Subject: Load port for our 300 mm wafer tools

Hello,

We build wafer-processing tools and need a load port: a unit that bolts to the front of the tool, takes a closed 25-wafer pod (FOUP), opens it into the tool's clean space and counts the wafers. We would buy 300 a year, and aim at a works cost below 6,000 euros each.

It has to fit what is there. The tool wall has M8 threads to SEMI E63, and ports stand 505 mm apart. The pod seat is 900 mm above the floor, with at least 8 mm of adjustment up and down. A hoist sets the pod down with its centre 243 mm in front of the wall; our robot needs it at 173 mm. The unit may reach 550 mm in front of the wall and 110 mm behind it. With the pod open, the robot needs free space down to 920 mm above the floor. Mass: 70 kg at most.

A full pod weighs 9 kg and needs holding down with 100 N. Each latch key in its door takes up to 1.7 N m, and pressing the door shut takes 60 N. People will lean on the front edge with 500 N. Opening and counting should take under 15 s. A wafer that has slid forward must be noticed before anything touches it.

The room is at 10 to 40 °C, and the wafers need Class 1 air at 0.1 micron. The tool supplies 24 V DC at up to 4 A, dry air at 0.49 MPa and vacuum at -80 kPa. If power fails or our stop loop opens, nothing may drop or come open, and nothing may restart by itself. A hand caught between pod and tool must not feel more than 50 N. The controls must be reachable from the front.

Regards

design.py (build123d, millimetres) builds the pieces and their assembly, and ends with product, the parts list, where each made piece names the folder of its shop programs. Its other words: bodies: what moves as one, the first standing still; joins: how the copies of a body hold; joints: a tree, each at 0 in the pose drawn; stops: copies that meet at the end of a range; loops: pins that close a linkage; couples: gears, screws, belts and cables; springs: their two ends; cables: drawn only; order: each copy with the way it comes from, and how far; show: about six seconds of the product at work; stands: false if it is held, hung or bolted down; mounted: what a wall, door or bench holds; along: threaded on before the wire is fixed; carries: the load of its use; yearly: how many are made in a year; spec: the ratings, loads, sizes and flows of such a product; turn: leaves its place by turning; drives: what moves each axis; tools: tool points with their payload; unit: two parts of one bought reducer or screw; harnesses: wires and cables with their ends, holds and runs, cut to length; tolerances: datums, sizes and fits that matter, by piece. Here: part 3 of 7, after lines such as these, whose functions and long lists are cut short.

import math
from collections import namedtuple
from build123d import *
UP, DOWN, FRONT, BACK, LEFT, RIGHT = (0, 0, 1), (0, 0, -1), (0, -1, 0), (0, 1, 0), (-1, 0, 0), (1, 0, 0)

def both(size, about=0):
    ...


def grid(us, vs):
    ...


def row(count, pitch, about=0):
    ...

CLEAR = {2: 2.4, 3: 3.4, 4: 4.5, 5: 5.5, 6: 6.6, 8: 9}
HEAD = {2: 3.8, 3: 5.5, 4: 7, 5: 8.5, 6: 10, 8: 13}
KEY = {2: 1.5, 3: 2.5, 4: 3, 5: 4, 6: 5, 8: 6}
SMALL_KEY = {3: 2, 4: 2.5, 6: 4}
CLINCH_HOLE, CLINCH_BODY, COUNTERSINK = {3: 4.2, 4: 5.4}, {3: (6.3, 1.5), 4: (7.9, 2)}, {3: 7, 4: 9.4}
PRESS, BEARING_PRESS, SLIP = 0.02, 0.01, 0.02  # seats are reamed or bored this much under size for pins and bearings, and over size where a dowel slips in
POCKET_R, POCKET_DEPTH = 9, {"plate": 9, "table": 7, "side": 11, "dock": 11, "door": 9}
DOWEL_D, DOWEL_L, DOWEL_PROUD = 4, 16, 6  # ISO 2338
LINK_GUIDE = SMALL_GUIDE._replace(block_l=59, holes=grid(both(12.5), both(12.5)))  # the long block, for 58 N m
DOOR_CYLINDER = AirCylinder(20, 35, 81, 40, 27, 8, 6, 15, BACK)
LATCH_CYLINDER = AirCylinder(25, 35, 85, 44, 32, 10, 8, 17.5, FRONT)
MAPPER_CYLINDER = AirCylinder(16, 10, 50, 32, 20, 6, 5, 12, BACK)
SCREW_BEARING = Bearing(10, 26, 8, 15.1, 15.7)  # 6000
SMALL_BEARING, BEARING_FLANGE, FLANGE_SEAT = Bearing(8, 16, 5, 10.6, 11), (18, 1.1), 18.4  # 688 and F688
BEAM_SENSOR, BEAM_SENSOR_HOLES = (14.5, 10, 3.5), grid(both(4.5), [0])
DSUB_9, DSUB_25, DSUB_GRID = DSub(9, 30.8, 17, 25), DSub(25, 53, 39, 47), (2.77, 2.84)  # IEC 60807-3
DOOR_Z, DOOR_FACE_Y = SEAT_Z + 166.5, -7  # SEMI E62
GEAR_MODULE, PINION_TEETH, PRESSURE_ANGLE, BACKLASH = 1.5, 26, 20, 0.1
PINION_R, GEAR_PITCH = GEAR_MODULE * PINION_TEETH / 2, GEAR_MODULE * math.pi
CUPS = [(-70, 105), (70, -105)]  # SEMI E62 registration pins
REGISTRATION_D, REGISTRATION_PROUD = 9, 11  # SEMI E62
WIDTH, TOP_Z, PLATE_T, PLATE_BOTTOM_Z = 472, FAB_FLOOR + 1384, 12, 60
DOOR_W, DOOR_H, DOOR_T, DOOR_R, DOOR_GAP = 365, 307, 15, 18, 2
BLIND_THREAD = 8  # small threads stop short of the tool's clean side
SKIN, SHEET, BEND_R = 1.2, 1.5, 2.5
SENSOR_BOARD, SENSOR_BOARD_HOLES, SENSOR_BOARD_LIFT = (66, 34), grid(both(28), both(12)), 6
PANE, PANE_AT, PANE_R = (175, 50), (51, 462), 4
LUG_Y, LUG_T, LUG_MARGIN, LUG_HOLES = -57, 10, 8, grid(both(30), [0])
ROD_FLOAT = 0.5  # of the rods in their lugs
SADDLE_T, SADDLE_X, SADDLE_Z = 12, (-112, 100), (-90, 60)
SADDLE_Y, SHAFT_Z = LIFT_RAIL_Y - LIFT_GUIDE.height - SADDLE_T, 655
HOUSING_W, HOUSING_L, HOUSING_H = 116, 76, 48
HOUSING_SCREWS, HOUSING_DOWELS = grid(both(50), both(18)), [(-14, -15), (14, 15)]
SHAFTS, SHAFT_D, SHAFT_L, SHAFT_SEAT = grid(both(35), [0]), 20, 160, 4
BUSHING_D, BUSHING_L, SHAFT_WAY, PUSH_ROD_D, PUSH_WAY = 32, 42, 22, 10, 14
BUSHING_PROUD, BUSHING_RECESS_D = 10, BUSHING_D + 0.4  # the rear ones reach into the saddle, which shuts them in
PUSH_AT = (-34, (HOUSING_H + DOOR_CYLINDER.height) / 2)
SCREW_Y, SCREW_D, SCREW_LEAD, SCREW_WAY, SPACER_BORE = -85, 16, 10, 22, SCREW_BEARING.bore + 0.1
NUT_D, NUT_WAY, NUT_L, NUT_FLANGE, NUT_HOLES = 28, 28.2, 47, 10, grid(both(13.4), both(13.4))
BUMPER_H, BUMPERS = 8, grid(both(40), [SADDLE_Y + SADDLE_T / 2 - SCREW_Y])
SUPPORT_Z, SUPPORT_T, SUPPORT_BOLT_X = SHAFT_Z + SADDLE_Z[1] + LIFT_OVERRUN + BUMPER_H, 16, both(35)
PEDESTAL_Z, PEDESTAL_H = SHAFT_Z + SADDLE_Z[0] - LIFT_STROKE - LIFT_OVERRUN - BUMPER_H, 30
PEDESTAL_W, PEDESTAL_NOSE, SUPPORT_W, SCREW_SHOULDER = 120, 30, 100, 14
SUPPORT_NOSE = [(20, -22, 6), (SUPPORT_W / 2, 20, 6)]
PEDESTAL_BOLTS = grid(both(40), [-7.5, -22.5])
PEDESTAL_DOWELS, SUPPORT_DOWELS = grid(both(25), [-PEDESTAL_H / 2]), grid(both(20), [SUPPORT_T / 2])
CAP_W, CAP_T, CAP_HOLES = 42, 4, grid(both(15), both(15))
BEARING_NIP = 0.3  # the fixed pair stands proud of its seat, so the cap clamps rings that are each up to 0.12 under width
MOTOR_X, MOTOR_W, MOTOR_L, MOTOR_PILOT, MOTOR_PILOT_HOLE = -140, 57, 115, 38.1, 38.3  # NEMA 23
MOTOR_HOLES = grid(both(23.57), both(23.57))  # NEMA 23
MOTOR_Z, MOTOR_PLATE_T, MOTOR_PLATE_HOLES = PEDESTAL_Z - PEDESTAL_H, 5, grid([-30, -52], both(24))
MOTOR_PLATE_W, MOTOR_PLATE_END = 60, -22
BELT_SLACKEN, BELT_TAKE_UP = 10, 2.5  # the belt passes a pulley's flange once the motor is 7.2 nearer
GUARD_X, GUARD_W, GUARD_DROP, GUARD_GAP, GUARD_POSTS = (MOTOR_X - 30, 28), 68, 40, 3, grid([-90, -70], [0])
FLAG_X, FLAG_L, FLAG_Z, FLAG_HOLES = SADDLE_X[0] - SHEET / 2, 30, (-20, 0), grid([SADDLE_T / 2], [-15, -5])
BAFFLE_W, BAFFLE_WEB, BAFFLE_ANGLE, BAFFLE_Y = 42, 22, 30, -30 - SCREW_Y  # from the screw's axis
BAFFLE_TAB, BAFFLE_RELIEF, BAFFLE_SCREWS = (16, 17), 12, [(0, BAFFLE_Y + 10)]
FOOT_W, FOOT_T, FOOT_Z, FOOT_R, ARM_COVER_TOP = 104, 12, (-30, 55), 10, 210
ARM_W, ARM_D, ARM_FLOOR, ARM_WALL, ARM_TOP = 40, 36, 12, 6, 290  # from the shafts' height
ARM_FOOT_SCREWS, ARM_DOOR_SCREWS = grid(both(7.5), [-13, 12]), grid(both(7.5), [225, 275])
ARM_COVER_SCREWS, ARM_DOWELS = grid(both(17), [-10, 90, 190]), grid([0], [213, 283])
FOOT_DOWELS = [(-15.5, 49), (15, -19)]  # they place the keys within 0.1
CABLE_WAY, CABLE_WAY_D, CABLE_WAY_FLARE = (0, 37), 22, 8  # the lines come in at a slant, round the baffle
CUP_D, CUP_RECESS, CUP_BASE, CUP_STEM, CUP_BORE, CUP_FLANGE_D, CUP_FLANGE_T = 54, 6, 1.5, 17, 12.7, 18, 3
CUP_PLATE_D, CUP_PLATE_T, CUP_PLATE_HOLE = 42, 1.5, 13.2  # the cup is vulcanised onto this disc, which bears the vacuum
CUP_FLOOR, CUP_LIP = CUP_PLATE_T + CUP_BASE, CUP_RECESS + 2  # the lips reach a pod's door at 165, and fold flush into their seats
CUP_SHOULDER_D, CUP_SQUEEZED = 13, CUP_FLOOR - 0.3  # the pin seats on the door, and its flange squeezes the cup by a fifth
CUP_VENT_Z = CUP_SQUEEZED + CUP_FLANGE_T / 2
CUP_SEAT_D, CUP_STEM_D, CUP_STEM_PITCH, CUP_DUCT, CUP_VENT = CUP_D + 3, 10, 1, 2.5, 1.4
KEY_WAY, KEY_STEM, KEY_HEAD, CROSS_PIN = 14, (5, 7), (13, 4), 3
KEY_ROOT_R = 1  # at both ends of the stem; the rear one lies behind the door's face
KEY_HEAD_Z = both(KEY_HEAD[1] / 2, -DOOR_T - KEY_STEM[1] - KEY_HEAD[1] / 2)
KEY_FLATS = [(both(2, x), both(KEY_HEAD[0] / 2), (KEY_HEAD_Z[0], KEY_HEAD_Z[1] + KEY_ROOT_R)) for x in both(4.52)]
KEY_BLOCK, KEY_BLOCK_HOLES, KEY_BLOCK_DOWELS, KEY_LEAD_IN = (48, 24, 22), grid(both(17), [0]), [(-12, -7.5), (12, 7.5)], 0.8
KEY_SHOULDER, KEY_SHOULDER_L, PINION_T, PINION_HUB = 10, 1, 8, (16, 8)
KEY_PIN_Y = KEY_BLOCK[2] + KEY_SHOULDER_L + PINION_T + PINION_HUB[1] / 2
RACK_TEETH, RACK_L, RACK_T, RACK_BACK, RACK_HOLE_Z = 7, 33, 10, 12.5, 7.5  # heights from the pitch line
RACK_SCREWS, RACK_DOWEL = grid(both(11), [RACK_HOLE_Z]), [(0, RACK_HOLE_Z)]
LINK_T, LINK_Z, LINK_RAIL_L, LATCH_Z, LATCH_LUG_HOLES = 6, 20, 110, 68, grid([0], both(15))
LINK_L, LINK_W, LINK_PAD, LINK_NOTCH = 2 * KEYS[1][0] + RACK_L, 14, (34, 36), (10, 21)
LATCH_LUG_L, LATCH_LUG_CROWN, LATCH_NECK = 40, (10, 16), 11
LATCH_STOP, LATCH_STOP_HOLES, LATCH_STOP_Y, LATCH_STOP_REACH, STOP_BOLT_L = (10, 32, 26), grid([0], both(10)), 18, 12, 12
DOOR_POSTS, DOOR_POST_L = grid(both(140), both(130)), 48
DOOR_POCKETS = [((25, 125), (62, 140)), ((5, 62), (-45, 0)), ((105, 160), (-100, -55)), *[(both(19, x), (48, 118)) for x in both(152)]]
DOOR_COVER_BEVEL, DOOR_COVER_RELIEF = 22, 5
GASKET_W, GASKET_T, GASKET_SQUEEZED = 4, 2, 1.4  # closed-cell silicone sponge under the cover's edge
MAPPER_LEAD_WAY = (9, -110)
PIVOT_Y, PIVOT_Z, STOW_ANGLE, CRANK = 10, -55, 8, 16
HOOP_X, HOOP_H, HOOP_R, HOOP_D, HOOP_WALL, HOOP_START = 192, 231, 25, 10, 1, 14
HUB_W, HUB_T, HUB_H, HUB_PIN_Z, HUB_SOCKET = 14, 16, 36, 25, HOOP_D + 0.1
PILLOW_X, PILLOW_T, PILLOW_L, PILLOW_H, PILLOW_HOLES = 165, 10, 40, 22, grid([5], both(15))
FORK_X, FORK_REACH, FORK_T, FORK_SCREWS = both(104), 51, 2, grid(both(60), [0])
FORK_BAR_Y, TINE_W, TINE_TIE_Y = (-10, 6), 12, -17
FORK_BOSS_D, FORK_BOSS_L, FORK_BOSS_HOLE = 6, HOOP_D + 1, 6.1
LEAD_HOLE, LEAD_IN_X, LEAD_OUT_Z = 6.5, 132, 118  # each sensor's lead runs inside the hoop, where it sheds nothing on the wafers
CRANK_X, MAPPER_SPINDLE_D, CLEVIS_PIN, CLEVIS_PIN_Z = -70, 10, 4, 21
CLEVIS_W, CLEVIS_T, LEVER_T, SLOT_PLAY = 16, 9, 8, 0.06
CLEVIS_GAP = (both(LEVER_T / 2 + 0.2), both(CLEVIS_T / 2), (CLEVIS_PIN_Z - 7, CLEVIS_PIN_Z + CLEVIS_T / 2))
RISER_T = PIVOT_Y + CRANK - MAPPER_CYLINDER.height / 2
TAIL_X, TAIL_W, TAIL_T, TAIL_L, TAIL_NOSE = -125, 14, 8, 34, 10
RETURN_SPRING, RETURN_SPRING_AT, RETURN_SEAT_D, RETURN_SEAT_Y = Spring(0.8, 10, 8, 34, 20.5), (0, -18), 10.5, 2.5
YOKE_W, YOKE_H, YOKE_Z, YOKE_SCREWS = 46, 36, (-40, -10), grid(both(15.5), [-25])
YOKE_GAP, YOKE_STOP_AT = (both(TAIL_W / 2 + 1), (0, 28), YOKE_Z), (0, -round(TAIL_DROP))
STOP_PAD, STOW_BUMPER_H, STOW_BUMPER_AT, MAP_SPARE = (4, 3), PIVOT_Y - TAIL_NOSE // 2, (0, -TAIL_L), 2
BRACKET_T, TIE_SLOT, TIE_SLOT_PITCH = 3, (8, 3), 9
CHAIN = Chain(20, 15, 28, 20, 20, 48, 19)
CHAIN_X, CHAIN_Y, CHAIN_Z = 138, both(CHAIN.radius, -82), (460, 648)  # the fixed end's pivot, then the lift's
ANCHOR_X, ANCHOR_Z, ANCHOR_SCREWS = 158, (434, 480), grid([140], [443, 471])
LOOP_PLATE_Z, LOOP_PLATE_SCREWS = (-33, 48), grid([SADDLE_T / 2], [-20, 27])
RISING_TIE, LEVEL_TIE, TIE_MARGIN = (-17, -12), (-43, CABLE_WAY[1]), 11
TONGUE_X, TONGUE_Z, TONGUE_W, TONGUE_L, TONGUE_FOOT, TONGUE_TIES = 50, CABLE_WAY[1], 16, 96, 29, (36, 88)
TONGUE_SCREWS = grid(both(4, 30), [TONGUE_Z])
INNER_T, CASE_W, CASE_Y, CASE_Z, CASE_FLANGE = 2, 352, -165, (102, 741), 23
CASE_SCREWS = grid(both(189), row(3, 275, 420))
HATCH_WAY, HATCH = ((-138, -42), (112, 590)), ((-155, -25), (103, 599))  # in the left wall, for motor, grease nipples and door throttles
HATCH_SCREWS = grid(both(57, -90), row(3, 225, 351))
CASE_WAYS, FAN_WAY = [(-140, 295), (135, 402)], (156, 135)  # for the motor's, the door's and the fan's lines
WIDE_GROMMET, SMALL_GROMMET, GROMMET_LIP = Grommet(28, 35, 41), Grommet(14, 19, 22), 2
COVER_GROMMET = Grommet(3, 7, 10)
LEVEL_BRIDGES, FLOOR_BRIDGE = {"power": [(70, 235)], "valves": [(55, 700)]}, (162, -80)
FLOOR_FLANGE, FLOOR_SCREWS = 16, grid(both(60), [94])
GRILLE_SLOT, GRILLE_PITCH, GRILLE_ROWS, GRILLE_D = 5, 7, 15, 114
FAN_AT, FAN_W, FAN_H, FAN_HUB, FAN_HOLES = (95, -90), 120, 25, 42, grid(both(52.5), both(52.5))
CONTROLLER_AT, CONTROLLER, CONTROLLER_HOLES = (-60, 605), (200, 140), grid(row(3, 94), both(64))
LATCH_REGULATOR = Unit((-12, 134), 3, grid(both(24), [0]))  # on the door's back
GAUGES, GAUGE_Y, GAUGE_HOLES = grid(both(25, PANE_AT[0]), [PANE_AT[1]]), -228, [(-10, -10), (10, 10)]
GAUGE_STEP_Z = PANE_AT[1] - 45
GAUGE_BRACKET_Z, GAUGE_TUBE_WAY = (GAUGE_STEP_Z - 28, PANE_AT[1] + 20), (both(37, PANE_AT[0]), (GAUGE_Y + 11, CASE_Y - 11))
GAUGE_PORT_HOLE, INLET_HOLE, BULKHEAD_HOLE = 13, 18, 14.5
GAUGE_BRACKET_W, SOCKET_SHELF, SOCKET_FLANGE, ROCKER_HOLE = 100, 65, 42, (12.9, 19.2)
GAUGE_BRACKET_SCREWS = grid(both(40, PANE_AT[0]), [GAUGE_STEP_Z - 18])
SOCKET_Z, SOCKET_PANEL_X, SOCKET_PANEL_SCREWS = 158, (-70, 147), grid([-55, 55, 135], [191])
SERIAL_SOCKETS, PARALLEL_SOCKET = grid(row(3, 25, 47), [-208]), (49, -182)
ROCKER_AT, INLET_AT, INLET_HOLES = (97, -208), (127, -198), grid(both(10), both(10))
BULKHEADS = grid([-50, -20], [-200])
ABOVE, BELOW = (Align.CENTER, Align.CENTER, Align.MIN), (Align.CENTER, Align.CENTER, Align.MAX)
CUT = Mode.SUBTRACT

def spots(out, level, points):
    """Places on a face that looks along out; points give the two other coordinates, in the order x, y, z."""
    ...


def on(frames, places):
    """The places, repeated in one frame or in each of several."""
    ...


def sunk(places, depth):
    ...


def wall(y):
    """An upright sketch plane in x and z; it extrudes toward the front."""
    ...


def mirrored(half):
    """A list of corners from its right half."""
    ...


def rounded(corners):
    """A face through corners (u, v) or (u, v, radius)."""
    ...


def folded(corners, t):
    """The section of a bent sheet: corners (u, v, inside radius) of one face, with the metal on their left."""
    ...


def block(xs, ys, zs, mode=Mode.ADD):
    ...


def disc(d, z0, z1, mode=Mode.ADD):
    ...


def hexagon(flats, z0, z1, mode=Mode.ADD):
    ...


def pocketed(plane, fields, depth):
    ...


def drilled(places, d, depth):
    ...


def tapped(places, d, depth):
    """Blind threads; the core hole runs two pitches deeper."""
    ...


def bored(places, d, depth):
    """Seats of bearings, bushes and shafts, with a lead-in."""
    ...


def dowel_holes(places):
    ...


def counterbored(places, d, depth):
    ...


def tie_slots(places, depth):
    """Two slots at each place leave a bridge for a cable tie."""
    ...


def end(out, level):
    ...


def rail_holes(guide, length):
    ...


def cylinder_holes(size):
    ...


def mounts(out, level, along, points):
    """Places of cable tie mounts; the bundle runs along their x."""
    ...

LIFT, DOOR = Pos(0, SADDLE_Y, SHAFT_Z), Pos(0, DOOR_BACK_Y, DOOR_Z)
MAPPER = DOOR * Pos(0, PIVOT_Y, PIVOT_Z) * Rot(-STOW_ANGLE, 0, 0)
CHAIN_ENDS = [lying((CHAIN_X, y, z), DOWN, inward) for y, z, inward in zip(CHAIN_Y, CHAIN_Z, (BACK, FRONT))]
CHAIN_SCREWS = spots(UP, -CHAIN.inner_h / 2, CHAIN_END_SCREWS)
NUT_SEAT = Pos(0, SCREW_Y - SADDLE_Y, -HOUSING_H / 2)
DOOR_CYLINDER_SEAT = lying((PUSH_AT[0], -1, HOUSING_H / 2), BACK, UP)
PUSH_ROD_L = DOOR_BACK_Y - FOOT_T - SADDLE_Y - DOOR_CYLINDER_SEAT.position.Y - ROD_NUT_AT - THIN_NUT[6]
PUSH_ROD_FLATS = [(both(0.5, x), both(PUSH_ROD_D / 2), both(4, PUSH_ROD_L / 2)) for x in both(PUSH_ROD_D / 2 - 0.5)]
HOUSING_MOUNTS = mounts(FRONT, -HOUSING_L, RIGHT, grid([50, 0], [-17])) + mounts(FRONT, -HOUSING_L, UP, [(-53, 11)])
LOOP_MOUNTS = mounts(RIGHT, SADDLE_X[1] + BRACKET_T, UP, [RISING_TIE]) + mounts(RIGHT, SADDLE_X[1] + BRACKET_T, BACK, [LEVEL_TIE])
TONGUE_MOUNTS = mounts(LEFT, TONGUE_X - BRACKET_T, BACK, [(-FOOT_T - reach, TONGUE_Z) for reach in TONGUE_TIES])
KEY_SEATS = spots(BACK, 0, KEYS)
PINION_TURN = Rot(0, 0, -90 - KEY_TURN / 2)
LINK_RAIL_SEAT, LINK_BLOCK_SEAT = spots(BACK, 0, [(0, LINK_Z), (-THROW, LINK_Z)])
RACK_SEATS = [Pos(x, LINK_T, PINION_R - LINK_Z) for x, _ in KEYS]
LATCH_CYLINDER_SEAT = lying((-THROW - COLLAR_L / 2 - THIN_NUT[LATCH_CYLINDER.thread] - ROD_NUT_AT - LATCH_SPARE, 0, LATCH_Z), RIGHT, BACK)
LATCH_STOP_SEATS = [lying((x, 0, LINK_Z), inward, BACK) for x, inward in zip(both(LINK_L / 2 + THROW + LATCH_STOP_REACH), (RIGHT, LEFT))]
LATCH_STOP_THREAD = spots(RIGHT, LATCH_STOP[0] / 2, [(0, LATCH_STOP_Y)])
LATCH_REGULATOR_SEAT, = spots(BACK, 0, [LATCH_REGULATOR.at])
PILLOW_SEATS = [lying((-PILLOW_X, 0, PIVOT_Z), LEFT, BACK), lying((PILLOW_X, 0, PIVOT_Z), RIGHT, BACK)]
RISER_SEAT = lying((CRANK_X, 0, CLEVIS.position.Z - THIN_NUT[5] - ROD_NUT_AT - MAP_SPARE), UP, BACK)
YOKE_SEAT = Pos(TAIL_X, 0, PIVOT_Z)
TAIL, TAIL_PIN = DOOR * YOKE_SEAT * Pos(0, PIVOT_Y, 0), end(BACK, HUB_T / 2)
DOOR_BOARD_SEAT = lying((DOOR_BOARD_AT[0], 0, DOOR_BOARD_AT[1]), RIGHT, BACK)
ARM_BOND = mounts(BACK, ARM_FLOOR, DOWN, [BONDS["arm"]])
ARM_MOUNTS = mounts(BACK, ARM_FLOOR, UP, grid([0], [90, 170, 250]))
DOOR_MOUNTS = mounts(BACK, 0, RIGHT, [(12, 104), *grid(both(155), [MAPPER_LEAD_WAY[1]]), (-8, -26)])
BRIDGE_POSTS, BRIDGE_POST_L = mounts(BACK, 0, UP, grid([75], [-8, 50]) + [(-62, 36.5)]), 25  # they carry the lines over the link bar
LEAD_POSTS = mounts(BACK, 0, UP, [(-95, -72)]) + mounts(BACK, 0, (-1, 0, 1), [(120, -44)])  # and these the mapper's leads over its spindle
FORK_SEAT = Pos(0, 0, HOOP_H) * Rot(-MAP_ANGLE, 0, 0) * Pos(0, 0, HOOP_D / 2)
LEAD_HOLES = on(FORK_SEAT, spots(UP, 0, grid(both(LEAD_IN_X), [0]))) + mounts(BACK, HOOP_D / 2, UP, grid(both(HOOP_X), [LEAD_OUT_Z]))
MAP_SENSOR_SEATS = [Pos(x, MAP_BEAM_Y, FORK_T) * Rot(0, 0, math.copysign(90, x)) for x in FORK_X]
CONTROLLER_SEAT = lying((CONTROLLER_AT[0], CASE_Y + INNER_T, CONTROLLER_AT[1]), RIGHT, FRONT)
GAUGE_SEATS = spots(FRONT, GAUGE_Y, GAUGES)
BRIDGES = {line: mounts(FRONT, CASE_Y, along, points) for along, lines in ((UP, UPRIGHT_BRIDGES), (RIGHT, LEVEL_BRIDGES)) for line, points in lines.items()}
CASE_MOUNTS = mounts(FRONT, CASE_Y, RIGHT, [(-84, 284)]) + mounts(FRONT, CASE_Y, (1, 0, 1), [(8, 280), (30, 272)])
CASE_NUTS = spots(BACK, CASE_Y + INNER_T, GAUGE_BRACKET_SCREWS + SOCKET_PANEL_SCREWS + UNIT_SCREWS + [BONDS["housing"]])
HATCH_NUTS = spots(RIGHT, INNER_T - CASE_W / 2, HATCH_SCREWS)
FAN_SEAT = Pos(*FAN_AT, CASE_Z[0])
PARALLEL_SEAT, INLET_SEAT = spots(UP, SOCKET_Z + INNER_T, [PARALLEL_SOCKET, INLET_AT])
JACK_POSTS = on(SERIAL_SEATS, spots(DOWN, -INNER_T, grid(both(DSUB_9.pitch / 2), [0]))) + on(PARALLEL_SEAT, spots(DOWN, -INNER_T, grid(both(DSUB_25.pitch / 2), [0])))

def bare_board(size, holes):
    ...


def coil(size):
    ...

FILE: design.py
def make_slide_housing():
    with BuildPart() as part:
        block(both(HOUSING_W / 2), (-HOUSING_L, 0), both(HOUSING_H / 2))
        bored(spots(BACK, 0, SHAFTS), BUSHING_D, 2 * BUSHING_L - BUSHING_PROUD + 0.1)
        drilled(spots(BACK, 0, SHAFTS), SHAFT_WAY, HOUSING_L)
        drilled(on(NUT_SEAT, end(DOWN, 0)), NUT_WAY, HOUSING_H)
        tapped(on(NUT_SEAT, spots(DOWN, 0, NUT_HOLES)), 5, 12)
        tapped(spots(BACK, 0, HOUSING_SCREWS), 5, 12)
        dowel_holes(spots(BACK, 0, HOUSING_DOWELS))
        tapped(HOUSING_MOUNTS, 3, 6)
        tapped(on(DOOR_CYLINDER_SEAT, spots(UP, 0, cylinder_holes(DOOR_CYLINDER))), 4, 9.5)
    return part.part


def make_screw_pedestal():
    with BuildPart() as part:
        back = -PLATE_T - SCREW_Y
        block(both(PEDESTAL_W / 2), (-PEDESTAL_NOSE, back), (-PEDESTAL_H, 0))
        bored(end(UP, 0), SCREW_BEARING.outside, 2 * SCREW_BEARING.width - BEARING_NIP)
        disc(SCREW_WAY, -PEDESTAL_H, 0, CUT)
        tapped(spots(UP, 0, CAP_HOLES + BUMPERS + BAFFLE_SCREWS) + spots(DOWN, -PEDESTAL_H, MOTOR_PLATE_HOLES), 4, 12)
        tapped(spots(BACK, back, PEDESTAL_BOLTS), 5, 12)
        dowel_holes(spots(BACK, back, PEDESTAL_DOWELS))
    return part.part


def make_bearing_cap():
    with BuildPart() as part:
        with BuildSketch():
            RectangleRounded(CAP_W, CAP_W, 4)
            Circle(SCREW_WAY / 2, mode=CUT)
        extrude(amount=CAP_T)
        drilled(spots(UP, CAP_T, CAP_HOLES), CLEAR[4], CAP_T)
    return part.part


def make_bearing_spacer():
    with BuildPart() as part:
        disc(SCREW_SHOULDER, 0, PEDESTAL_H - 2 * SCREW_BEARING.width)
        disc(SPACER_BORE, 0, PEDESTAL_H, CUT)
    return part.part


def make_top_support():
    with BuildPart() as part:
        back = -PLATE_T - SCREW_Y
        with BuildSketch():
            add(rounded(mirrored([*SUPPORT_NOSE, (SUPPORT_W / 2, back)])))
        extrude(amount=SUPPORT_T)
        bored(end(DOWN, 0), SCREW_BEARING.outside, SCREW_BEARING.width + 1)  # H7: the ring floats as plate and screw warm up
        disc(SCREW_WAY, 0, SUPPORT_T, CUT)
        tapped(spots(DOWN, 0, BUMPERS + BAFFLE_SCREWS), 4, 10)
        tapped(spots(BACK, back, grid(SUPPORT_BOLT_X, [SUPPORT_T / 2])), 5, 12)
        dowel_holes(spots(BACK, back, SUPPORT_DOWELS))
    return part.part


def make_motor_plate():
    with BuildPart() as part:
        with BuildSketch():
            half = MOTOR_PLATE_W / 2
            add(rounded([(MOTOR_X - half, -half, 4), (MOTOR_PLATE_END, -half, 4), (MOTOR_PLATE_END, half, 4), (MOTOR_X - half, half, 4)]))
            with Locations(*MOTOR_PLATE_HOLES):  # the belt is tensioned along these slots
                SlotCenterPoint(((BELT_TAKE_UP - BELT_SLACKEN) / 2, 0), (BELT_TAKE_UP, 0), CLEAR[4], mode=CUT)
            with Locations((MOTOR_X, 0)):
                Circle(MOTOR_PILOT_HOLE / 2, mode=CUT)
        extrude(amount=-MOTOR_PLATE_T)
        drilled(on(Pos(MOTOR_X, 0), spots(UP, 0, MOTOR_HOLES)), CLEAR[4], MOTOR_PLATE_T)
        drilled(spots(UP, 0, GUARD_POSTS), 4, MOTOR_PLATE_T)
    return part.part


def make_belt_guard():
    with BuildPart() as part:
        relief = 2 * INNER_T + 1
        with BuildSketch(Plane.YZ.offset(GUARD_X[0] + relief)):
            add(folded(mirrored([(GUARD_W / 2, 0, INNER_T), (GUARD_W / 2, GUARD_DROP)]), INNER_T))
        extrude(amount=GUARD_X[1] - GUARD_X[0] - 2 * relief)
        with BuildSketch(Plane.XZ):
            add(folded([(GUARD_X[0], GUARD_DROP), *[(x, 0, INNER_T) for x in GUARD_X], (GUARD_X[1], GUARD_DROP)], INNER_T))
        extrude(amount=GUARD_W / 2 - relief, both=True)
        drilled(spots(DOWN, 0, GUARD_POSTS), CLEAR[4], INNER_T)
    return part.part


def make_screw_baffle():
    with BuildPart() as part:
        height, (tab_w, tab_l) = SUPPORT_Z - PEDESTAL_Z, BAFFLE_TAB
        sweep_y = (BAFFLE_W - BAFFLE_WEB) / 2 * math.tan(math.radians(BAFFLE_ANGLE))
        with BuildSketch(Plane.XY.offset(BAFFLE_RELIEF)):
            add(folded(mirrored([(BAFFLE_WEB / 2, BAFFLE_Y, SHEET), (BAFFLE_W / 2, BAFFLE_Y - sweep_y)]), SHEET))
        extrude(amount=height - 2 * BAFFLE_RELIEF)
        with BuildSketch(Plane.YZ):
            add(folded([(BAFFLE_Y + tab_l, height), (BAFFLE_Y, height, SHEET), (BAFFLE_Y, 0, SHEET), (BAFFLE_Y + tab_l, 0)], SHEET))
        extrude(amount=tab_w / 2, both=True)
        drilled(spots(UP, height, BAFFLE_SCREWS), CLEAR[4], height)
    return part.part


def make_lift_flag():
    with BuildPart() as part:
        block((-SHEET, 0), (0, FLAG_L), FLAG_Z)
        drilled(spots(RIGHT, 0, FLAG_HOLES), CLEAR[3], SHEET)
    return part.part


def make_loop_anchor():
    """Holds the energy chain's fixed end at half of the lift's stroke."""
    with BuildPart() as part:
        edge, front = CHAIN_X - CHAIN.width / 2, CHAIN_Y[0] - CHAIN.height / 2 - BRACKET_T
        with BuildSketch(Plane.XY.offset(ANCHOR_Z[0])):
            add(folded([(edge, front), (ANCHOR_X, front, BRACKET_T), (ANCHOR_X, -PLATE_T, BRACKET_T), (edge, -PLATE_T)], BRACKET_T))
        extrude(amount=ANCHOR_Z[1] - ANCHOR_Z[0])
        fillet(part.edges().filter_by(Axis.Y).group_by(Axis.X)[0], 4)
        drilled(spots(BACK, -PLATE_T, ANCHOR_SCREWS), CLEAR[4], BRACKET_T)
        drilled(on(CHAIN_ENDS[0], CHAIN_SCREWS), 3, CHAIN.height)
    return part.part


def make_loop_plate():
    """Carries the energy chain's moving end beside the saddle."""
    with BuildPart() as part:
        (low, high), side, back = LOOP_PLATE_Z, SADDLE_X[1] + BRACKET_T, CHAIN_Y[1] + CHAIN.height / 2 - SADDLE_Y
        with BuildSketch(Plane.XY.offset(low)):
            add(folded([(side, SADDLE_T), (side, back, BRACKET_T), (CHAIN_X + CHAIN.width / 2, back)], BRACKET_T))
        extrude(amount=high - low)
        fillet(part.edges().filter_by(Axis.Y).group_by(Axis.X)[-1], 4)
        with BuildSketch(Plane.YZ.offset(SADDLE_X[1])):
            foot, nose = RISING_TIE[0] - TIE_MARGIN, LEVEL_TIE[0] - TIE_MARGIN
            add(rounded([(foot, low, 4), (SADDLE_T, low), (SADDLE_T, high), (nose, high, 4), (nose, LEVEL_TIE[1] - TIE_MARGIN, 4), (foot, 0, 10)]))
        extrude(amount=BRACKET_T)
        drilled(spots(LEFT, SADDLE_X[1], LOOP_PLATE_SCREWS), CLEAR[4], BRACKET_T)
        drilled(LOOP_MOUNTS, 3, BRACKET_T)
        drilled(on(LIFT.inverse() * CHAIN_ENDS[1], CHAIN_SCREWS), 3, CHAIN.height)
    return part.part


def make_push_rod():
    with BuildPart() as part:
        disc(PUSH_ROD_D, 0, PUSH_ROD_L)
        for box in PUSH_ROD_FLATS:
            block(*box, CUT)
        tapped(end(DOWN, 0) + end(UP, PUSH_ROD_L), 6, 14)
    return part.part


# ================================================================ Door
def make_arm_foot():
    with BuildPart() as part:
        with BuildSketch(wall(0)):
            add(rounded(mirrored([(FOOT_W / 2, z, FOOT_R) for z in FOOT_Z])))
            SlotCenterPoint((CABLE_WAY_FLARE / 2, CABLE_WAY[1]), CABLE_WAY, CABLE_WAY_D, mode=CUT)
        extrude(amount=FOOT_T)
        bored(spots(FRONT, -FOOT_T, SHAFTS), SHAFT_D, SHAFT_SEAT)
        tapped(spots(FRONT, -FOOT_T, TONGUE_SCREWS), 3, 7)
        drilled(spots(BACK, 0, SHAFTS), CLEAR[8], FOOT_T)
        drilled(spots(BACK, 0, [PUSH_AT]), CLEAR[6], FOOT_T)
        drilled(spots(BACK, 0, ARM_FOOT_SCREWS), 5, FOOT_T)
        drilled(spots(BACK, 0, FOOT_DOWELS), DOWEL_D - PRESS, FOOT_T)
    return part.part


def make_cable_tongue():
    with BuildPart() as part:
        with BuildSketch(Plane.XY.offset(TONGUE_Z)):
            add(folded([(TONGUE_X, -FOOT_T - TONGUE_L), (TONGUE_X, -FOOT_T, BRACKET_T), (TONGUE_X - TONGUE_FOOT, -FOOT_T)], BRACKET_T))
        extrude(amount=TONGUE_W / 2, both=True)
        fillet(part.edges().filter_by(Axis.X).group_by(Axis.Y)[0], 4)
        drilled(TONGUE_MOUNTS, 3, BRACKET_T)
        drilled(spots(BACK, -FOOT_T, TONGUE_SCREWS), CLEAR[3], BRACKET_T)
    return part.part


def arm_channel(top):
    """The floor of the channel for tubes and wires."""
    return wall(ARM_FLOOR) * rounded(mirrored([(ARM_W / 2 - ARM_WALL, FOOT_Z[0] + ARM_WALL, 7), (ARM_W / 2 - ARM_WALL, top)]))


def make_door_arm():
    with BuildPart() as part:
        with BuildSketch(wall(ARM_D)):
            add(rounded(mirrored([(ARM_W / 2, FOOT_Z[0], FOOT_R), (ARM_W / 2, ARM_TOP)])))
            SlotCenterPoint((0, CABLE_WAY[1] + 8), CABLE_WAY, CABLE_WAY_D, mode=CUT)
        extrude(amount=ARM_D)
        extrude(arm_channel(ARM_TOP), ARM_D, dir=BACK, mode=CUT)
        drilled(spots(FRONT, 0, ARM_FOOT_SCREWS + ARM_DOOR_SCREWS), CLEAR[5], ARM_FLOOR)
        drilled(spots(FRONT, 0, ARM_DOWELS), DOWEL_D - PRESS, ARM_FLOOR)
        dowel_holes(spots(FRONT, 0, FOOT_DOWELS))
        tapped(spots(BACK, ARM_D, ARM_COVER_SCREWS) + ARM_MOUNTS, 3, 8)
        tapped(ARM_BOND, 4, BLIND_THREAD)
    return part.part


def make_arm_cover():
    with BuildPart() as part:
        with BuildSketch(wall(SHEET)):
            add(rounded(mirrored([(ARM_W / 2, FOOT_Z[0], FOOT_R), (ARM_W / 2, ARM_COVER_TOP, 1)])))
        extrude(amount=SHEET)
        drilled(spots(FRONT, 0, ARM_COVER_SCREWS), CLEAR[3], SHEET)
    return part.part

def make_port_door():
    """SEMI E62 port door."""
    with BuildPart() as part:
        with BuildSketch(wall(0)):
            RectangleRounded(DOOR_W, DOOR_H, DOOR_R)
        extrude(amount=DOOR_T)
        chamfer(part.faces().sort_by(Axis.Y)[0].edges(), 1)
        pocketed(wall(0), DOOR_POCKETS, POCKET_DEPTH["door"])
        drilled(spots(FRONT, -DOOR_T, CUPS), CUP_SEAT_D, CUP_RECESS)
        drilled(spots(BACK, 0, CUPS), CUP_STEM_D, DOOR_T)
        drilled(KEY_SEATS, KEY_WAY, DOOR_T)
        dowel_holes(on(KEY_SEATS, spots(UP, 0, KEY_BLOCK_DOWELS)))
        tapped(on(LINK_RAIL_SEAT, spots(UP, 0, rail_holes(LINK_GUIDE, LINK_RAIL_L))), 3, 8)
        tapped(on(KEY_SEATS, spots(UP, 0, KEY_BLOCK_HOLES)) + on(PILLOW_SEATS, spots(UP, 0, PILLOW_HOLES)) + spots(BACK, 0, DOOR_POSTS), 4, 11)
        tapped(on(LATCH_CYLINDER_SEAT, spots(UP, 0, cylinder_holes(LATCH_CYLINDER))) + on(RISER_SEAT, spots(UP, 0, cylinder_holes(MAPPER_CYLINDER))), 4, 11)
        tapped(on(YOKE_SEAT, spots(BACK, 0, YOKE_SCREWS + [STOW_BUMPER_AT])), 4, 11)
        tapped(on(LATCH_STOP_SEATS, spots(UP, 0, LATCH_STOP_HOLES)), 3, 9)
        tapped(on(Pos(0, 0, SHAFT_Z - DOOR_Z), spots(BACK, 0, ARM_DOOR_SCREWS)), 5, 10)
        dowel_holes(on(Pos(0, 0, SHAFT_Z - DOOR_Z), spots(BACK, 0, ARM_DOWELS)))
        tapped(DOOR_MOUNTS + BRIDGE_POSTS + LEAD_POSTS + on(DOOR_BOARD_SEAT, spots(UP, 0, SENSOR_BOARD_HOLES)), 3, 8)
        tapped(on(LATCH_REGULATOR_SEAT, spots(UP, 0, LATCH_REGULATOR.holes)), 3, 8)
    return part.part


def make_suction_cup():
    with BuildPart() as part:
        bore, plate, rim = CUP_BORE / 2, CUP_PLATE_D / 2, CUP_D / 2
        with BuildSketch(Plane.XZ):
            Polygon((bore, CUP_PLATE_T), (plate, CUP_PLATE_T), (plate, 0), (plate + 1, 0), (plate + 1.3, CUP_FLOOR - 0.6), (rim, CUP_LIP - 0.6),
                    (rim, CUP_LIP), (rim - 0.8, CUP_LIP), (plate, CUP_FLOOR), (bore, CUP_FLOOR), align=None)
        revolve(axis=Axis.Z)
    return part.part


def make_cup_plate():
    return make_ring(CUP_PLATE_HOLE, CUP_PLATE_D, CUP_PLATE_T)


def make_registration_pin():
    """Its flange clamps the cup, and the vacuum passes through it."""
    with BuildPart() as part:
        disc(REGISTRATION_D, CUP_SQUEEZED, CUP_RECESS + REGISTRATION_PROUD)
        fillet(part.edges().sort_by(Axis.Z)[-1], 3.5)
        disc(CUP_FLANGE_D, CUP_SQUEEZED, CUP_SQUEEZED + CUP_FLANGE_T)
        disc(CUP_SHOULDER_D, 0, CUP_SQUEEZED)
        disc(CUP_STEM_D, -CUP_STEM, 0)
        tapped(end(DOWN, -CUP_STEM), 5, 6)
        disc(CUP_DUCT, -CUP_STEM, CUP_VENT_Z + 1, CUT)
        drilled(spots(RIGHT, CUP_FLANGE_D / 2, [(0, CUP_VENT_Z)]), CUP_VENT, CUP_FLANGE_D)
    return part.part


def make_latch_key():
    """SEMI E62 T key: stem 5, head 13 x 4. If one latch jams, its stem takes the drive's whole 3.9 N m, at 340 MPa in the root radius."""
    with BuildPart() as part:
        disc(SMALL_BEARING.bore, 0, KEY_PIN_Y + PINION_HUB[1] / 2)
        chamfer(part.edges().sort_by(Axis.Z)[-1], 0.5)
        disc(KEY_SHOULDER, -KEY_SHOULDER_L, 0)
        disc(KEY_WAY - 0.4, KEY_ROOT_R - DOOR_T, -KEY_SHOULDER_L)
        disc(KEY_STEM[0], KEY_HEAD_Z[1], KEY_ROOT_R - DOOR_T)
        disc(KEY_HEAD[0], *KEY_HEAD_Z)
        fillet(part.edges().filter_by(GeomType.CIRCLE).group_by(SortBy.RADIUS)[0], KEY_ROOT_R)
        for box in KEY_FLATS:
            block(*box, CUT)
        chamfer(part.faces().sort_by(Axis.Z)[0].edges(), KEY_LEAD_IN)
        drilled(on(PINION_TURN, spots(BACK, 8, [(0, KEY_PIN_Y)])), CROSS_PIN - PRESS, 16)
    return part.part


def make_key_block():
    with BuildPart() as part:
        height = KEY_BLOCK[2]
        Box(*KEY_BLOCK, align=ABOVE)
        disc(SMALL_BEARING.outside - BEARING_PRESS, 0, height, CUT)
        drilled(end(UP, height) + end(DOWN, 0), FLANGE_SEAT, BEARING_FLANGE[1])
        counterbored(spots(UP, height, KEY_BLOCK_HOLES), 4, height)
        drilled(spots(DOWN, 0, KEY_BLOCK_DOWELS), DOWEL_D - PRESS, height)
    return part.part


def tooth_flank(radius):
    """A point of the involute, for a pinion's tooth that lies along x."""
    pressure = math.radians(PRESSURE_ANGLE)
    roll = math.acos(min(1, PINION_R * math.cos(pressure) / radius))
    angle = (GEAR_PITCH / 2 - BACKLASH) / (2 * PINION_R) + math.tan(pressure) - pressure - math.tan(roll) + roll
    return (radius * math.cos(angle), radius * math.sin(angle))


def make_key_pinion():
    with BuildPart() as part:
        root, base, tip = PINION_R - 1.25 * GEAR_MODULE, PINION_R * math.cos(math.radians(PRESSURE_ANGLE)), PINION_R + GEAR_MODULE
        (hub_d, hub_l), face = PINION_HUB, KEY_SHOULDER_L + PINION_T
        with BuildSketch(mode=Mode.PRIVATE) as tooth:
            with BuildLine():
                Polyline((root / 2, 0), tooth_flank(root - 0.5), tooth_flank(base))
                ThreePointArc(tooth_flank(base), tooth_flank(PINION_R), tooth_flank(tip))
                mirror(about=Plane.XZ)
                x, y = tooth_flank(tip)
                ThreePointArc((x, y), (tip, 0), (x, -y))
            make_face()
        with BuildSketch(Plane.XY.offset(KEY_SHOULDER_L)):
            Circle(root)
            with PolarLocations(0, PINION_TEETH, start_angle=180 / PINION_TEETH):
                add(tooth.sketch)
        extrude(amount=PINION_T)
        disc(KEY_SHOULDER, 0, KEY_SHOULDER_L)
        disc(hub_d, face, face + hub_l)
        disc(SMALL_BEARING.bore, 0, face + hub_l, CUT)
        drilled(spots(BACK, hub_d / 2, [(0, face + hub_l / 2)]), CROSS_PIN, hub_d)
    return part.part


def make_link_rack():
    with BuildPart() as part:
        slope = math.tan(math.radians(PRESSURE_ANGLE))
        block(both(RACK_L / 2), (0, RACK_T), (-GEAR_MODULE, RACK_BACK))
        with BuildSketch(wall(RACK_T)):
            with GridLocations(GEAR_PITCH, 0, RACK_TEETH + 1, 1):
                Polygon(*mirrored([(GEAR_PITCH / 4 - z * slope, z) for z in (-GEAR_MODULE, 1.25 * GEAR_MODULE)]), align=None)
        extrude(amount=RACK_T, mode=CUT)
        drilled(spots(BACK, RACK_T, RACK_SCREWS), CLEAR[3], RACK_T)
        drilled(spots(BACK, RACK_T, RACK_DOWEL), DOWEL_D + SLIP, RACK_T)
    return part.part


LINK_SCREWS = spots(BACK, LINK_T, LINK_GUIDE.holes)
LATCH_LUG_SCREWS = on(Pos(0, 0, LATCH_Z - LINK_Z), spots(BACK, LINK_T, LATCH_LUG_HOLES))


def make_link_bar():
    with BuildPart() as part:
        reach, top = LINK_L / 2, LATCH_Z - LINK_Z + LATCH_LUG_L / 2
        bar, pad_x, pad_z = (size / 2 for size in (LINK_W, *LINK_PAD))
        seat = PINION_R + RACK_BACK - LINK_Z
        rack_pad = [(reach, -bar, 2), (reach, seat, 2), (reach - RACK_L, seat, 2), (reach - RACK_L, bar, 3)]
        with BuildSketch(wall(LINK_T)):
            add(rounded(mirrored([(pad_x, -pad_z, 2), (pad_x, -bar, 4), *rack_pad, (pad_x, bar, 4), (pad_x, top, 2)])))
            with Locations((LINK_NOTCH[0], LATCH_Z - LINK_Z)):  # for the cylinder's rod and its collar
                RectangleRounded(LINK_PAD[0], LINK_NOTCH[1], 3, align=(Align.MAX, Align.CENTER), mode=CUT)
        extrude(amount=LINK_T)
        drilled(on(RACK_SEATS, spots(BACK, 0, RACK_DOWEL)), DOWEL_D - PRESS, LINK_T)
        drilled(on(RACK_SEATS, spots(BACK, 0, RACK_SCREWS)), 3, LINK_T)
        drilled(LINK_SCREWS + LATCH_LUG_SCREWS, CLEAR[3], LINK_T)
    return part.part


def make_latch_lug():
    """A fork over the collar's neck; its crown stands in the link bar's notch."""
    with BuildPart() as part:
        (high, wide), foot = LATCH_LUG_CROWN, 2 - LINK_GUIDE.height
        half = [(foot, LATCH_LUG_L / 2), (0, LATCH_LUG_L / 2), (0, wide / 2, 2.2), (high, wide / 2, 3)]
        with BuildSketch(Plane.YZ):
            add(rounded([(y, -z, *r) for y, z, *r in half] + half[::-1]))
            SlotCenterPoint((foot, 0), (LATCH_CYLINDER.height / 2 - LINK_GUIDE.height, 0), LATCH_NECK + ROD_FLOAT, mode=CUT)
        extrude(amount=LUG_T / 2, both=True)
        tapped(spots(BACK, 0, LATCH_LUG_HOLES), 3, 8)
    return part.part


def make_latch_stop():
    """Its screw meets the link bar's end and sets the keys upright, or level."""
    with BuildPart() as part:
        Box(*LATCH_STOP, align=ABOVE)
        counterbored(spots(UP, LATCH_STOP[2], LATCH_STOP_HOLES), 3, LATCH_STOP[2])
        drilled(LATCH_STOP_THREAD, 5, LATCH_STOP[0])
    return part.part


def make_door_cover():
    with BuildPart() as part:
        side, back, bend = DOOR_W / 2, DOOR_POST_L + SHEET, 2 * SHEET
        with BuildSketch():
            add(folded(mirrored([(side - DOOR_COVER_BEVEL, back, SHEET), (side, back - DOOR_COVER_BEVEL, SHEET), (side, GASKET_SQUEEZED)])[::-1], SHEET))
        extrude(amount=DOOR_H / 2 - bend - 1, both=True)
        hinge = side - DOOR_COVER_BEVEL - 3
        with BuildSketch(Plane.YZ):  # end flanges
            add(folded([(back - DOOR_COVER_RELIEF, -DOOR_H / 2), (back, -DOOR_H / 2, SHEET), (back, DOOR_H / 2, SHEET), (back - DOOR_COVER_RELIEF, DOOR_H / 2)], SHEET))
        extrude(amount=hinge, both=True)
        with BuildSketch(Plane.XY.offset(-DOOR_H / 2), Plane.XY.offset(DOOR_H / 2 - SHEET)):
            add(rounded(mirrored([(side, GASKET_SQUEEZED), (side, back - DOOR_COVER_BEVEL), (side - DOOR_COVER_BEVEL + DOOR_COVER_RELIEF, back - DOOR_COVER_RELIEF)])))
        extrude(amount=SHEET)
        block(both(ARM_W / 2 + 1), (0, ARM_D + SHEET + 1), (-DOOR_H / 2, SHEET - DOOR_H / 2), CUT)
        with BuildSketch(Plane.YZ):  # notches for the mapper's spindle and for its leads' grommets
            SlotCenterPoint((0, PIVOT_Z), (PIVOT_Y, PIVOT_Z), MAPPER_SPINDLE_D)
            SlotCenterPoint((0, MAPPER_LEAD_WAY[1]), MAPPER_LEAD_WAY, COVER_GROMMET.hole)
        extrude(amount=side, both=True, mode=CUT)
        drilled(spots(BACK, back, DOOR_POSTS), CLEAR[4], SHEET)
    return part.part


# From one side of the arm round to the other; it also closes the cover's square corners behind the door's round ones.
GASKET_OUTLINE = mirrored([(DOOR_W / 2 - GASKET_W, DOOR_H / 2 - GASKET_W, DOOR_R - GASKET_W), (DOOR_W / 2 - GASKET_W, GASKET_W - DOOR_H / 2, DOOR_R - GASKET_W),
                           (ARM_W / 2, GASKET_W - DOOR_H / 2, 1), (ARM_W / 2, -DOOR_H / 2, 1), (DOOR_W / 2, -DOOR_H / 2, 1), (DOOR_W / 2, DOOR_H / 2, 1)])


def make_cover_gasket():
    with BuildPart() as part:
        with BuildSketch(wall(GASKET_T)):
            add(rounded(GASKET_OUTLINE))
        extrude(amount=GASKET_T)
    return part.part


# ================================================================ Mapper
HUB_SEATS = [Pos(x, 0, 0) for x in both(HOOP_X)]
HUB_PINS = spots(BACK, HUB_T / 2, [(0, 0), (0, HUB_PIN_Z)])
SPINDLE_TAIL_PIN = on(MAPPER.inverse() * TAIL, TAIL_PIN)


def make_mapper_hoop():
    with BuildPart() as part:
        with BuildLine(Plane.XZ):
            FilletPolyline(*mirrored([(HOOP_X, HOOP_H), (HOOP_X, HOOP_START)]), radius=HOOP_R)
        with BuildSketch(Plane.XY.offset(HOOP_START)):
            with Locations((-HOOP_X, 0)):
                Circle(HOOP_D / 2)
                Circle(HOOP_D / 2 - HOOP_WALL, mode=CUT)
        sweep()
        drilled(on(HUB_SEATS, HUB_PINS[1:]), CROSS_PIN, HUB_T)
        drilled(on(FORK_SEAT, spots(UP, 1, FORK_SCREWS)), FORK_BOSS_HOLE, HOOP_D + 2)
        drilled(sunk(LEAD_HOLES, -1), LEAD_HOLE, HOOP_D / 2)
    return part.part


def make_fork_boss():
    """Welded through both walls of the hoop."""
    with BuildPart() as part:
        disc(FORK_BOSS_D, -FORK_BOSS_L, 0)
        tapped(end(UP, 0), 3, 7)
    return part.part


def make_mapper_fork():
    with BuildPart() as part:
        (inner, outer), (front, back) = both(TINE_W / 2, FORK_X[1]), FORK_BAR_Y
        with BuildSketch():
            add(rounded(mirrored([(inner, front, 4), (inner, -FORK_REACH, 2), (outer, -FORK_REACH, 2), (outer, back, 2)])))
        extrude(amount=FORK_T)
        drilled(spots(UP, FORK_T, FORK_SCREWS), CLEAR[3], FORK_T)
        drilled(on(MAP_SENSOR_SEATS, spots(UP, 0, BEAM_SENSOR_HOLES)), 2, FORK_T)
    return part.part


def make_mapper_hub():
    with BuildPart() as part:
        with BuildSketch(Plane.YZ):
            add(rounded(mirrored([(HUB_T / 2, -HUB_T / 2, 6), (HUB_T / 2, HUB_H)])))
            Circle(SMALL_BEARING.bore / 2, mode=CUT)
        extrude(amount=HUB_W / 2, both=True)
        disc(HUB_SOCKET, HOOP_START, HUB_H, CUT)
        drilled(HUB_PINS, CROSS_PIN - PRESS, HUB_T)
    return part.part


def make_mapper_spindle():
    with BuildPart() as part:
        Cylinder(MAPPER_SPINDLE_D / 2, 2 * PILLOW_X, rotation=(0, 90, 0))
        Cylinder(SMALL_BEARING.bore / 2, 2 * HOOP_X + HUB_W, rotation=(0, 90, 0))
        drilled(on(HUB_SEATS, HUB_PINS[:1]) + spots(UP, HUB_T / 2, [(CRANK_X, 0)]) + SPINDLE_TAIL_PIN, CROSS_PIN - PRESS, HUB_T)
    return part.part


def make_pillow_block():
    with BuildPart() as part:
        block((0, PILLOW_T), both(PILLOW_L / 2), (0, PILLOW_H))
        bored(spots(LEFT, 0, [(0, PIVOT_Y)]), SMALL_BEARING.outside - BEARING_PRESS, SMALL_BEARING.width)
        drilled(spots(LEFT, 0, [(0, PIVOT_Y)]), KEY_WAY, PILLOW_T)
        drilled(spots(UP, PILLOW_H, PILLOW_HOLES), CLEAR[4], PILLOW_H)
    return part.part


def make_mapper_lever():
    with BuildPart() as part:
        with BuildSketch(Plane.YZ):
            boss, arm = HUB_T / 2, CLEVIS_T / 2
            half = [(CRANK + 6, arm, 3), (10, arm, 4), (5, boss, 4), (-boss, boss, 6)]
            add(rounded([(y, -z, r) for y, z, r in reversed(half)] + half))
            Circle(MAPPER_SPINDLE_D / 2, mode=CUT)
            with Locations((CRANK, 0)):
                SlotCenterToCenter(2, CLEVIS_PIN + SLOT_PLAY, mode=CUT)
        extrude(amount=LEVER_T / 2, both=True)
        drilled(end(UP, HUB_T / 2), CROSS_PIN, HUB_T)
    return part.part


def make_stop_lever():
    with BuildPart() as part:
        boss, arm = HUB_T / 2, TAIL_T / 2
        with BuildSketch(Plane.YZ) as profile:
            add(rounded(mirrored([(arm, -TAIL_L), (arm, -10, 4), (boss, -5, 4), (boss, boss, 6)])))
            with Locations((0, -TAIL_L)):
                Circle(TAIL_NOSE / 2)
            fillet(profile.vertices().sort_by_distance((0, TAIL_NOSE / 2 - TAIL_L, 0))[:2], 4)
            Circle(MAPPER_SPINDLE_D / 2, mode=CUT)
        extrude(amount=TAIL_W / 2, both=True)
        drilled(spots(BACK, arm, [RETURN_SPRING_AT]), RETURN_SEAT_D, arm - RETURN_SEAT_Y)
        drilled(TAIL_PIN, CROSS_PIN, HUB_T)
    return part.part


def make_stop_yoke():
    with BuildPart() as part:
        block(both(YOKE_W / 2), (0, YOKE_H), YOKE_Z)
        block(*YOKE_GAP, CUT)
        drilled(spots(FRONT, 0, [RETURN_SPRING_AT]), RETURN_SEAT_D, PIVOT_Y + RETURN_SEAT_Y + RETURN_SPRING.fitted)
        drilled(spots(BACK, YOKE_H, [YOKE_STOP_AT]), 5, YOKE_H)
        counterbored(spots(BACK, YOKE_H, YOKE_SCREWS), 4, YOKE_H)
    return part.part


def make_return_spring():
    return coil(RETURN_SPRING)


def make_clevis():
    with BuildPart() as part:
        block(both(CLEVIS_W / 2), both(CLEVIS_T / 2), (0, CLEVIS_PIN_Z + CLEVIS_T / 2))
        block(*CLEVIS_GAP, CUT)
        disc(MAPPER_CYLINDER.thread, 0, CLEVIS_PIN_Z, CUT)
        drilled(spots(RIGHT, CLEVIS_W / 2, [(0, CLEVIS_PIN_Z)]), CLEVIS_PIN - PRESS, CLEVIS_W)
    return part.part


def make_cylinder_riser():
    with BuildPart() as part:
        block((-MAPPER_CYLINDER.length, 0), both(MAPPER_CYLINDER.width / 2 + 2), (0, RISER_T))
        drilled(spots(UP, RISER_T, cylinder_holes(MAPPER_CYLINDER)), CLEAR[4], RISER_T)
    return part.part


# ================================================================ Controls
def make_drive_housing():
    """Shuts the lift and its slot off from the room, and carries the controls."""
    with BuildPart() as part:
        flange_y = -PLATE_T - INNER_T
        with BuildSketch(Plane.XY.offset(CASE_Z[0])):
            add(folded(mirrored([(CASE_W / 2, CASE_Y, INNER_T), (CASE_W / 2, flange_y, INNER_T), (CASE_W / 2 + CASE_FLANGE, flange_y)]), INNER_T))
        extrude(amount=CASE_Z[1] - CASE_Z[0])
        drilled(spots(FRONT, flange_y, CASE_SCREWS), 5, INNER_T)
        drilled(CASE_NUTS, CLINCH_HOLE[4], INNER_T)
        drilled(on(CONTROLLER_SEAT, spots(DOWN, 0, CONTROLLER_HOLES)) + CASE_MOUNTS + HATCH_NUTS, CLINCH_HOLE[3], INNER_T)
        pocketed(Plane.YZ.offset(-CASE_W / 2), [HATCH_WAY], INNER_T)
        drilled(spots(FRONT, CASE_Y, CASE_WAYS), WIDE_GROMMET.hole, INNER_T)
        drilled(spots(FRONT, CASE_Y, [FAN_WAY]), SMALL_GROMMET.hole, INNER_T)
        tie_slots(sum(BRIDGES.values(), []), INNER_T)
    return part.part


def make_service_hatch():
    with BuildPart() as part:
        block((-SHEET, 0), *HATCH)
        fillet(part.edges().filter_by(Axis.X), 6)
        drilled(spots(RIGHT, 0, HATCH_SCREWS), CLEAR[3], SHEET)
    return part.part


def make_housing_floor():
    with BuildPart() as part:
        top = CASE_Z[0] + INNER_T
        with BuildSketch(Plane.YZ):
            add(folded([(-PLATE_T, top - FLOOR_FLANGE), (-PLATE_T, top, INNER_T), (CASE_Y + INNER_T + 0.5, top)], INNER_T))
        extrude(amount=CASE_W / 2 - 2 * INNER_T, both=True)
        drilled(spots(BACK, -PLATE_T, FLOOR_SCREWS), CLEAR[4], INNER_T)
        drilled(on(FAN_SEAT, spots(DOWN, 0, FAN_HOLES)), CLINCH_HOLE[4], INNER_T)
        with BuildSketch(FAN_SEAT):  # exhaust grille
            for y in row(GRILLE_ROWS, GRILLE_PITCH):
                with Locations((0, y)):
                    SlotOverall(round(math.sqrt(GRILLE_D ** 2 - 4 * y ** 2)), GRILLE_SLOT)
        extrude(amount=INNER_T, mode=CUT)
        with BuildSketch(Pos(GUARD_X[1] + GUARD_GAP, SCREW_Y, CASE_Z[0])):  # for the belt guard
            RectangleRounded(CASE_W, GUARD_W + 2 * GUARD_GAP, GUARD_GAP, align=(Align.MAX, Align.CENTER))
        extrude(amount=INNER_T, mode=CUT)
        tie_slots(mounts(UP, top, BACK, [FLOOR_BRIDGE]), INNER_T)
    return part.part


def make_gauge_bracket():
    with BuildPart() as part:
        face, step = GAUGE_Y + INNER_T, GAUGE_STEP_Z
        with BuildSketch(Plane.YZ.offset(PANE_AT[0])):
            add(folded([(CASE_Y, GAUGE_BRACKET_Z[0]), (CASE_Y, step, INNER_T), (face, step, INNER_T), (face, GAUGE_BRACKET_Z[1])], INNER_T))
        extrude(amount=GAUGE_BRACKET_W / 2, both=True)
        pocketed(Plane.XY.offset(step - INNER_T), [GAUGE_TUBE_WAY], 2 * INNER_T)
        drilled(spots(BACK, CASE_Y, GAUGE_BRACKET_SCREWS), CLEAR[4], INNER_T)
        drilled(on(GAUGE_SEATS, spots(UP, 0, GAUGE_HOLES)), CLEAR[3], INNER_T)
        drilled(GAUGE_SEATS, GAUGE_PORT_HOLE, INNER_T)
    return part.part


def make_connector_panel():
    with BuildPart() as part:
        with BuildSketch(Plane.YZ.offset(SOCKET_PANEL_X[0])):
            add(folded([(CASE_Y - SOCKET_SHELF, SOCKET_Z), (CASE_Y, SOCKET_Z, INNER_T), (CASE_Y, SOCKET_Z + SOCKET_FLANGE)], INNER_T))
        extrude(amount=SOCKET_PANEL_X[1] - SOCKET_PANEL_X[0])
        with BuildSketch(Plane.XY.offset(SOCKET_Z)):
            with Locations(*SERIAL_SOCKETS):  # D-sub 9
                RectangleRounded(10, DSUB_9.shell + 1, 1)
            with Locations(PARALLEL_SOCKET):  # D-sub 25
                RectangleRounded(DSUB_25.shell + 1, 10, 1)
            with Locations(ROCKER_AT):
                Rectangle(*ROCKER_HOLE)
        extrude(amount=INNER_T, mode=CUT)
        drilled([INLET_SEAT], INLET_HOLE, INNER_T)
        drilled(JACK_POSTS + on(INLET_SEAT, spots(UP, 0, INLET_HOLES)), 3.2, INNER_T)
        drilled(spots(DOWN, SOCKET_Z, BULKHEADS), BULKHEAD_HOLE, INNER_T)
        drilled(spots(BACK, CASE_Y, SOCKET_PANEL_SCREWS), CLEAR[4], INNER_T)
    return part.part


def make_controller_board():
    return bare_board(CONTROLLER, CONTROLLER_HOLES)


def make_sensor_board():
    return bare_board(SENSOR_BOARD, SENSOR_BOARD_HOLES)


# ================================================================ Standard parts
def make_cap_screw(d, length):
    with BuildPart() as part:
        disc(HEAD[d], 0, d)
        disc(d, -length, 0)
        hexagon(KEY[d], 0.45 * d, d, CUT)
    return part.part


def make_button_screw(d, length):
    with BuildPart() as part:
        with BuildSketch(Plane.XZ):
            with BuildLine():
                Polyline((0.4 * d, 0.55 * d), (0, 0.55 * d), (0, -length), (d / 2, -length), (d / 2, 0), (0.9 * d, 0), (0.9 * d, 0.08 * d))
                RadiusArc((0.4 * d, 0.55 * d), (0.9 * d, 0.08 * d), d)
            make_face()
        revolve(axis=Axis.Z)
        hexagon(SMALL_KEY[d], 0.15 * d, d, CUT)
    return part.part
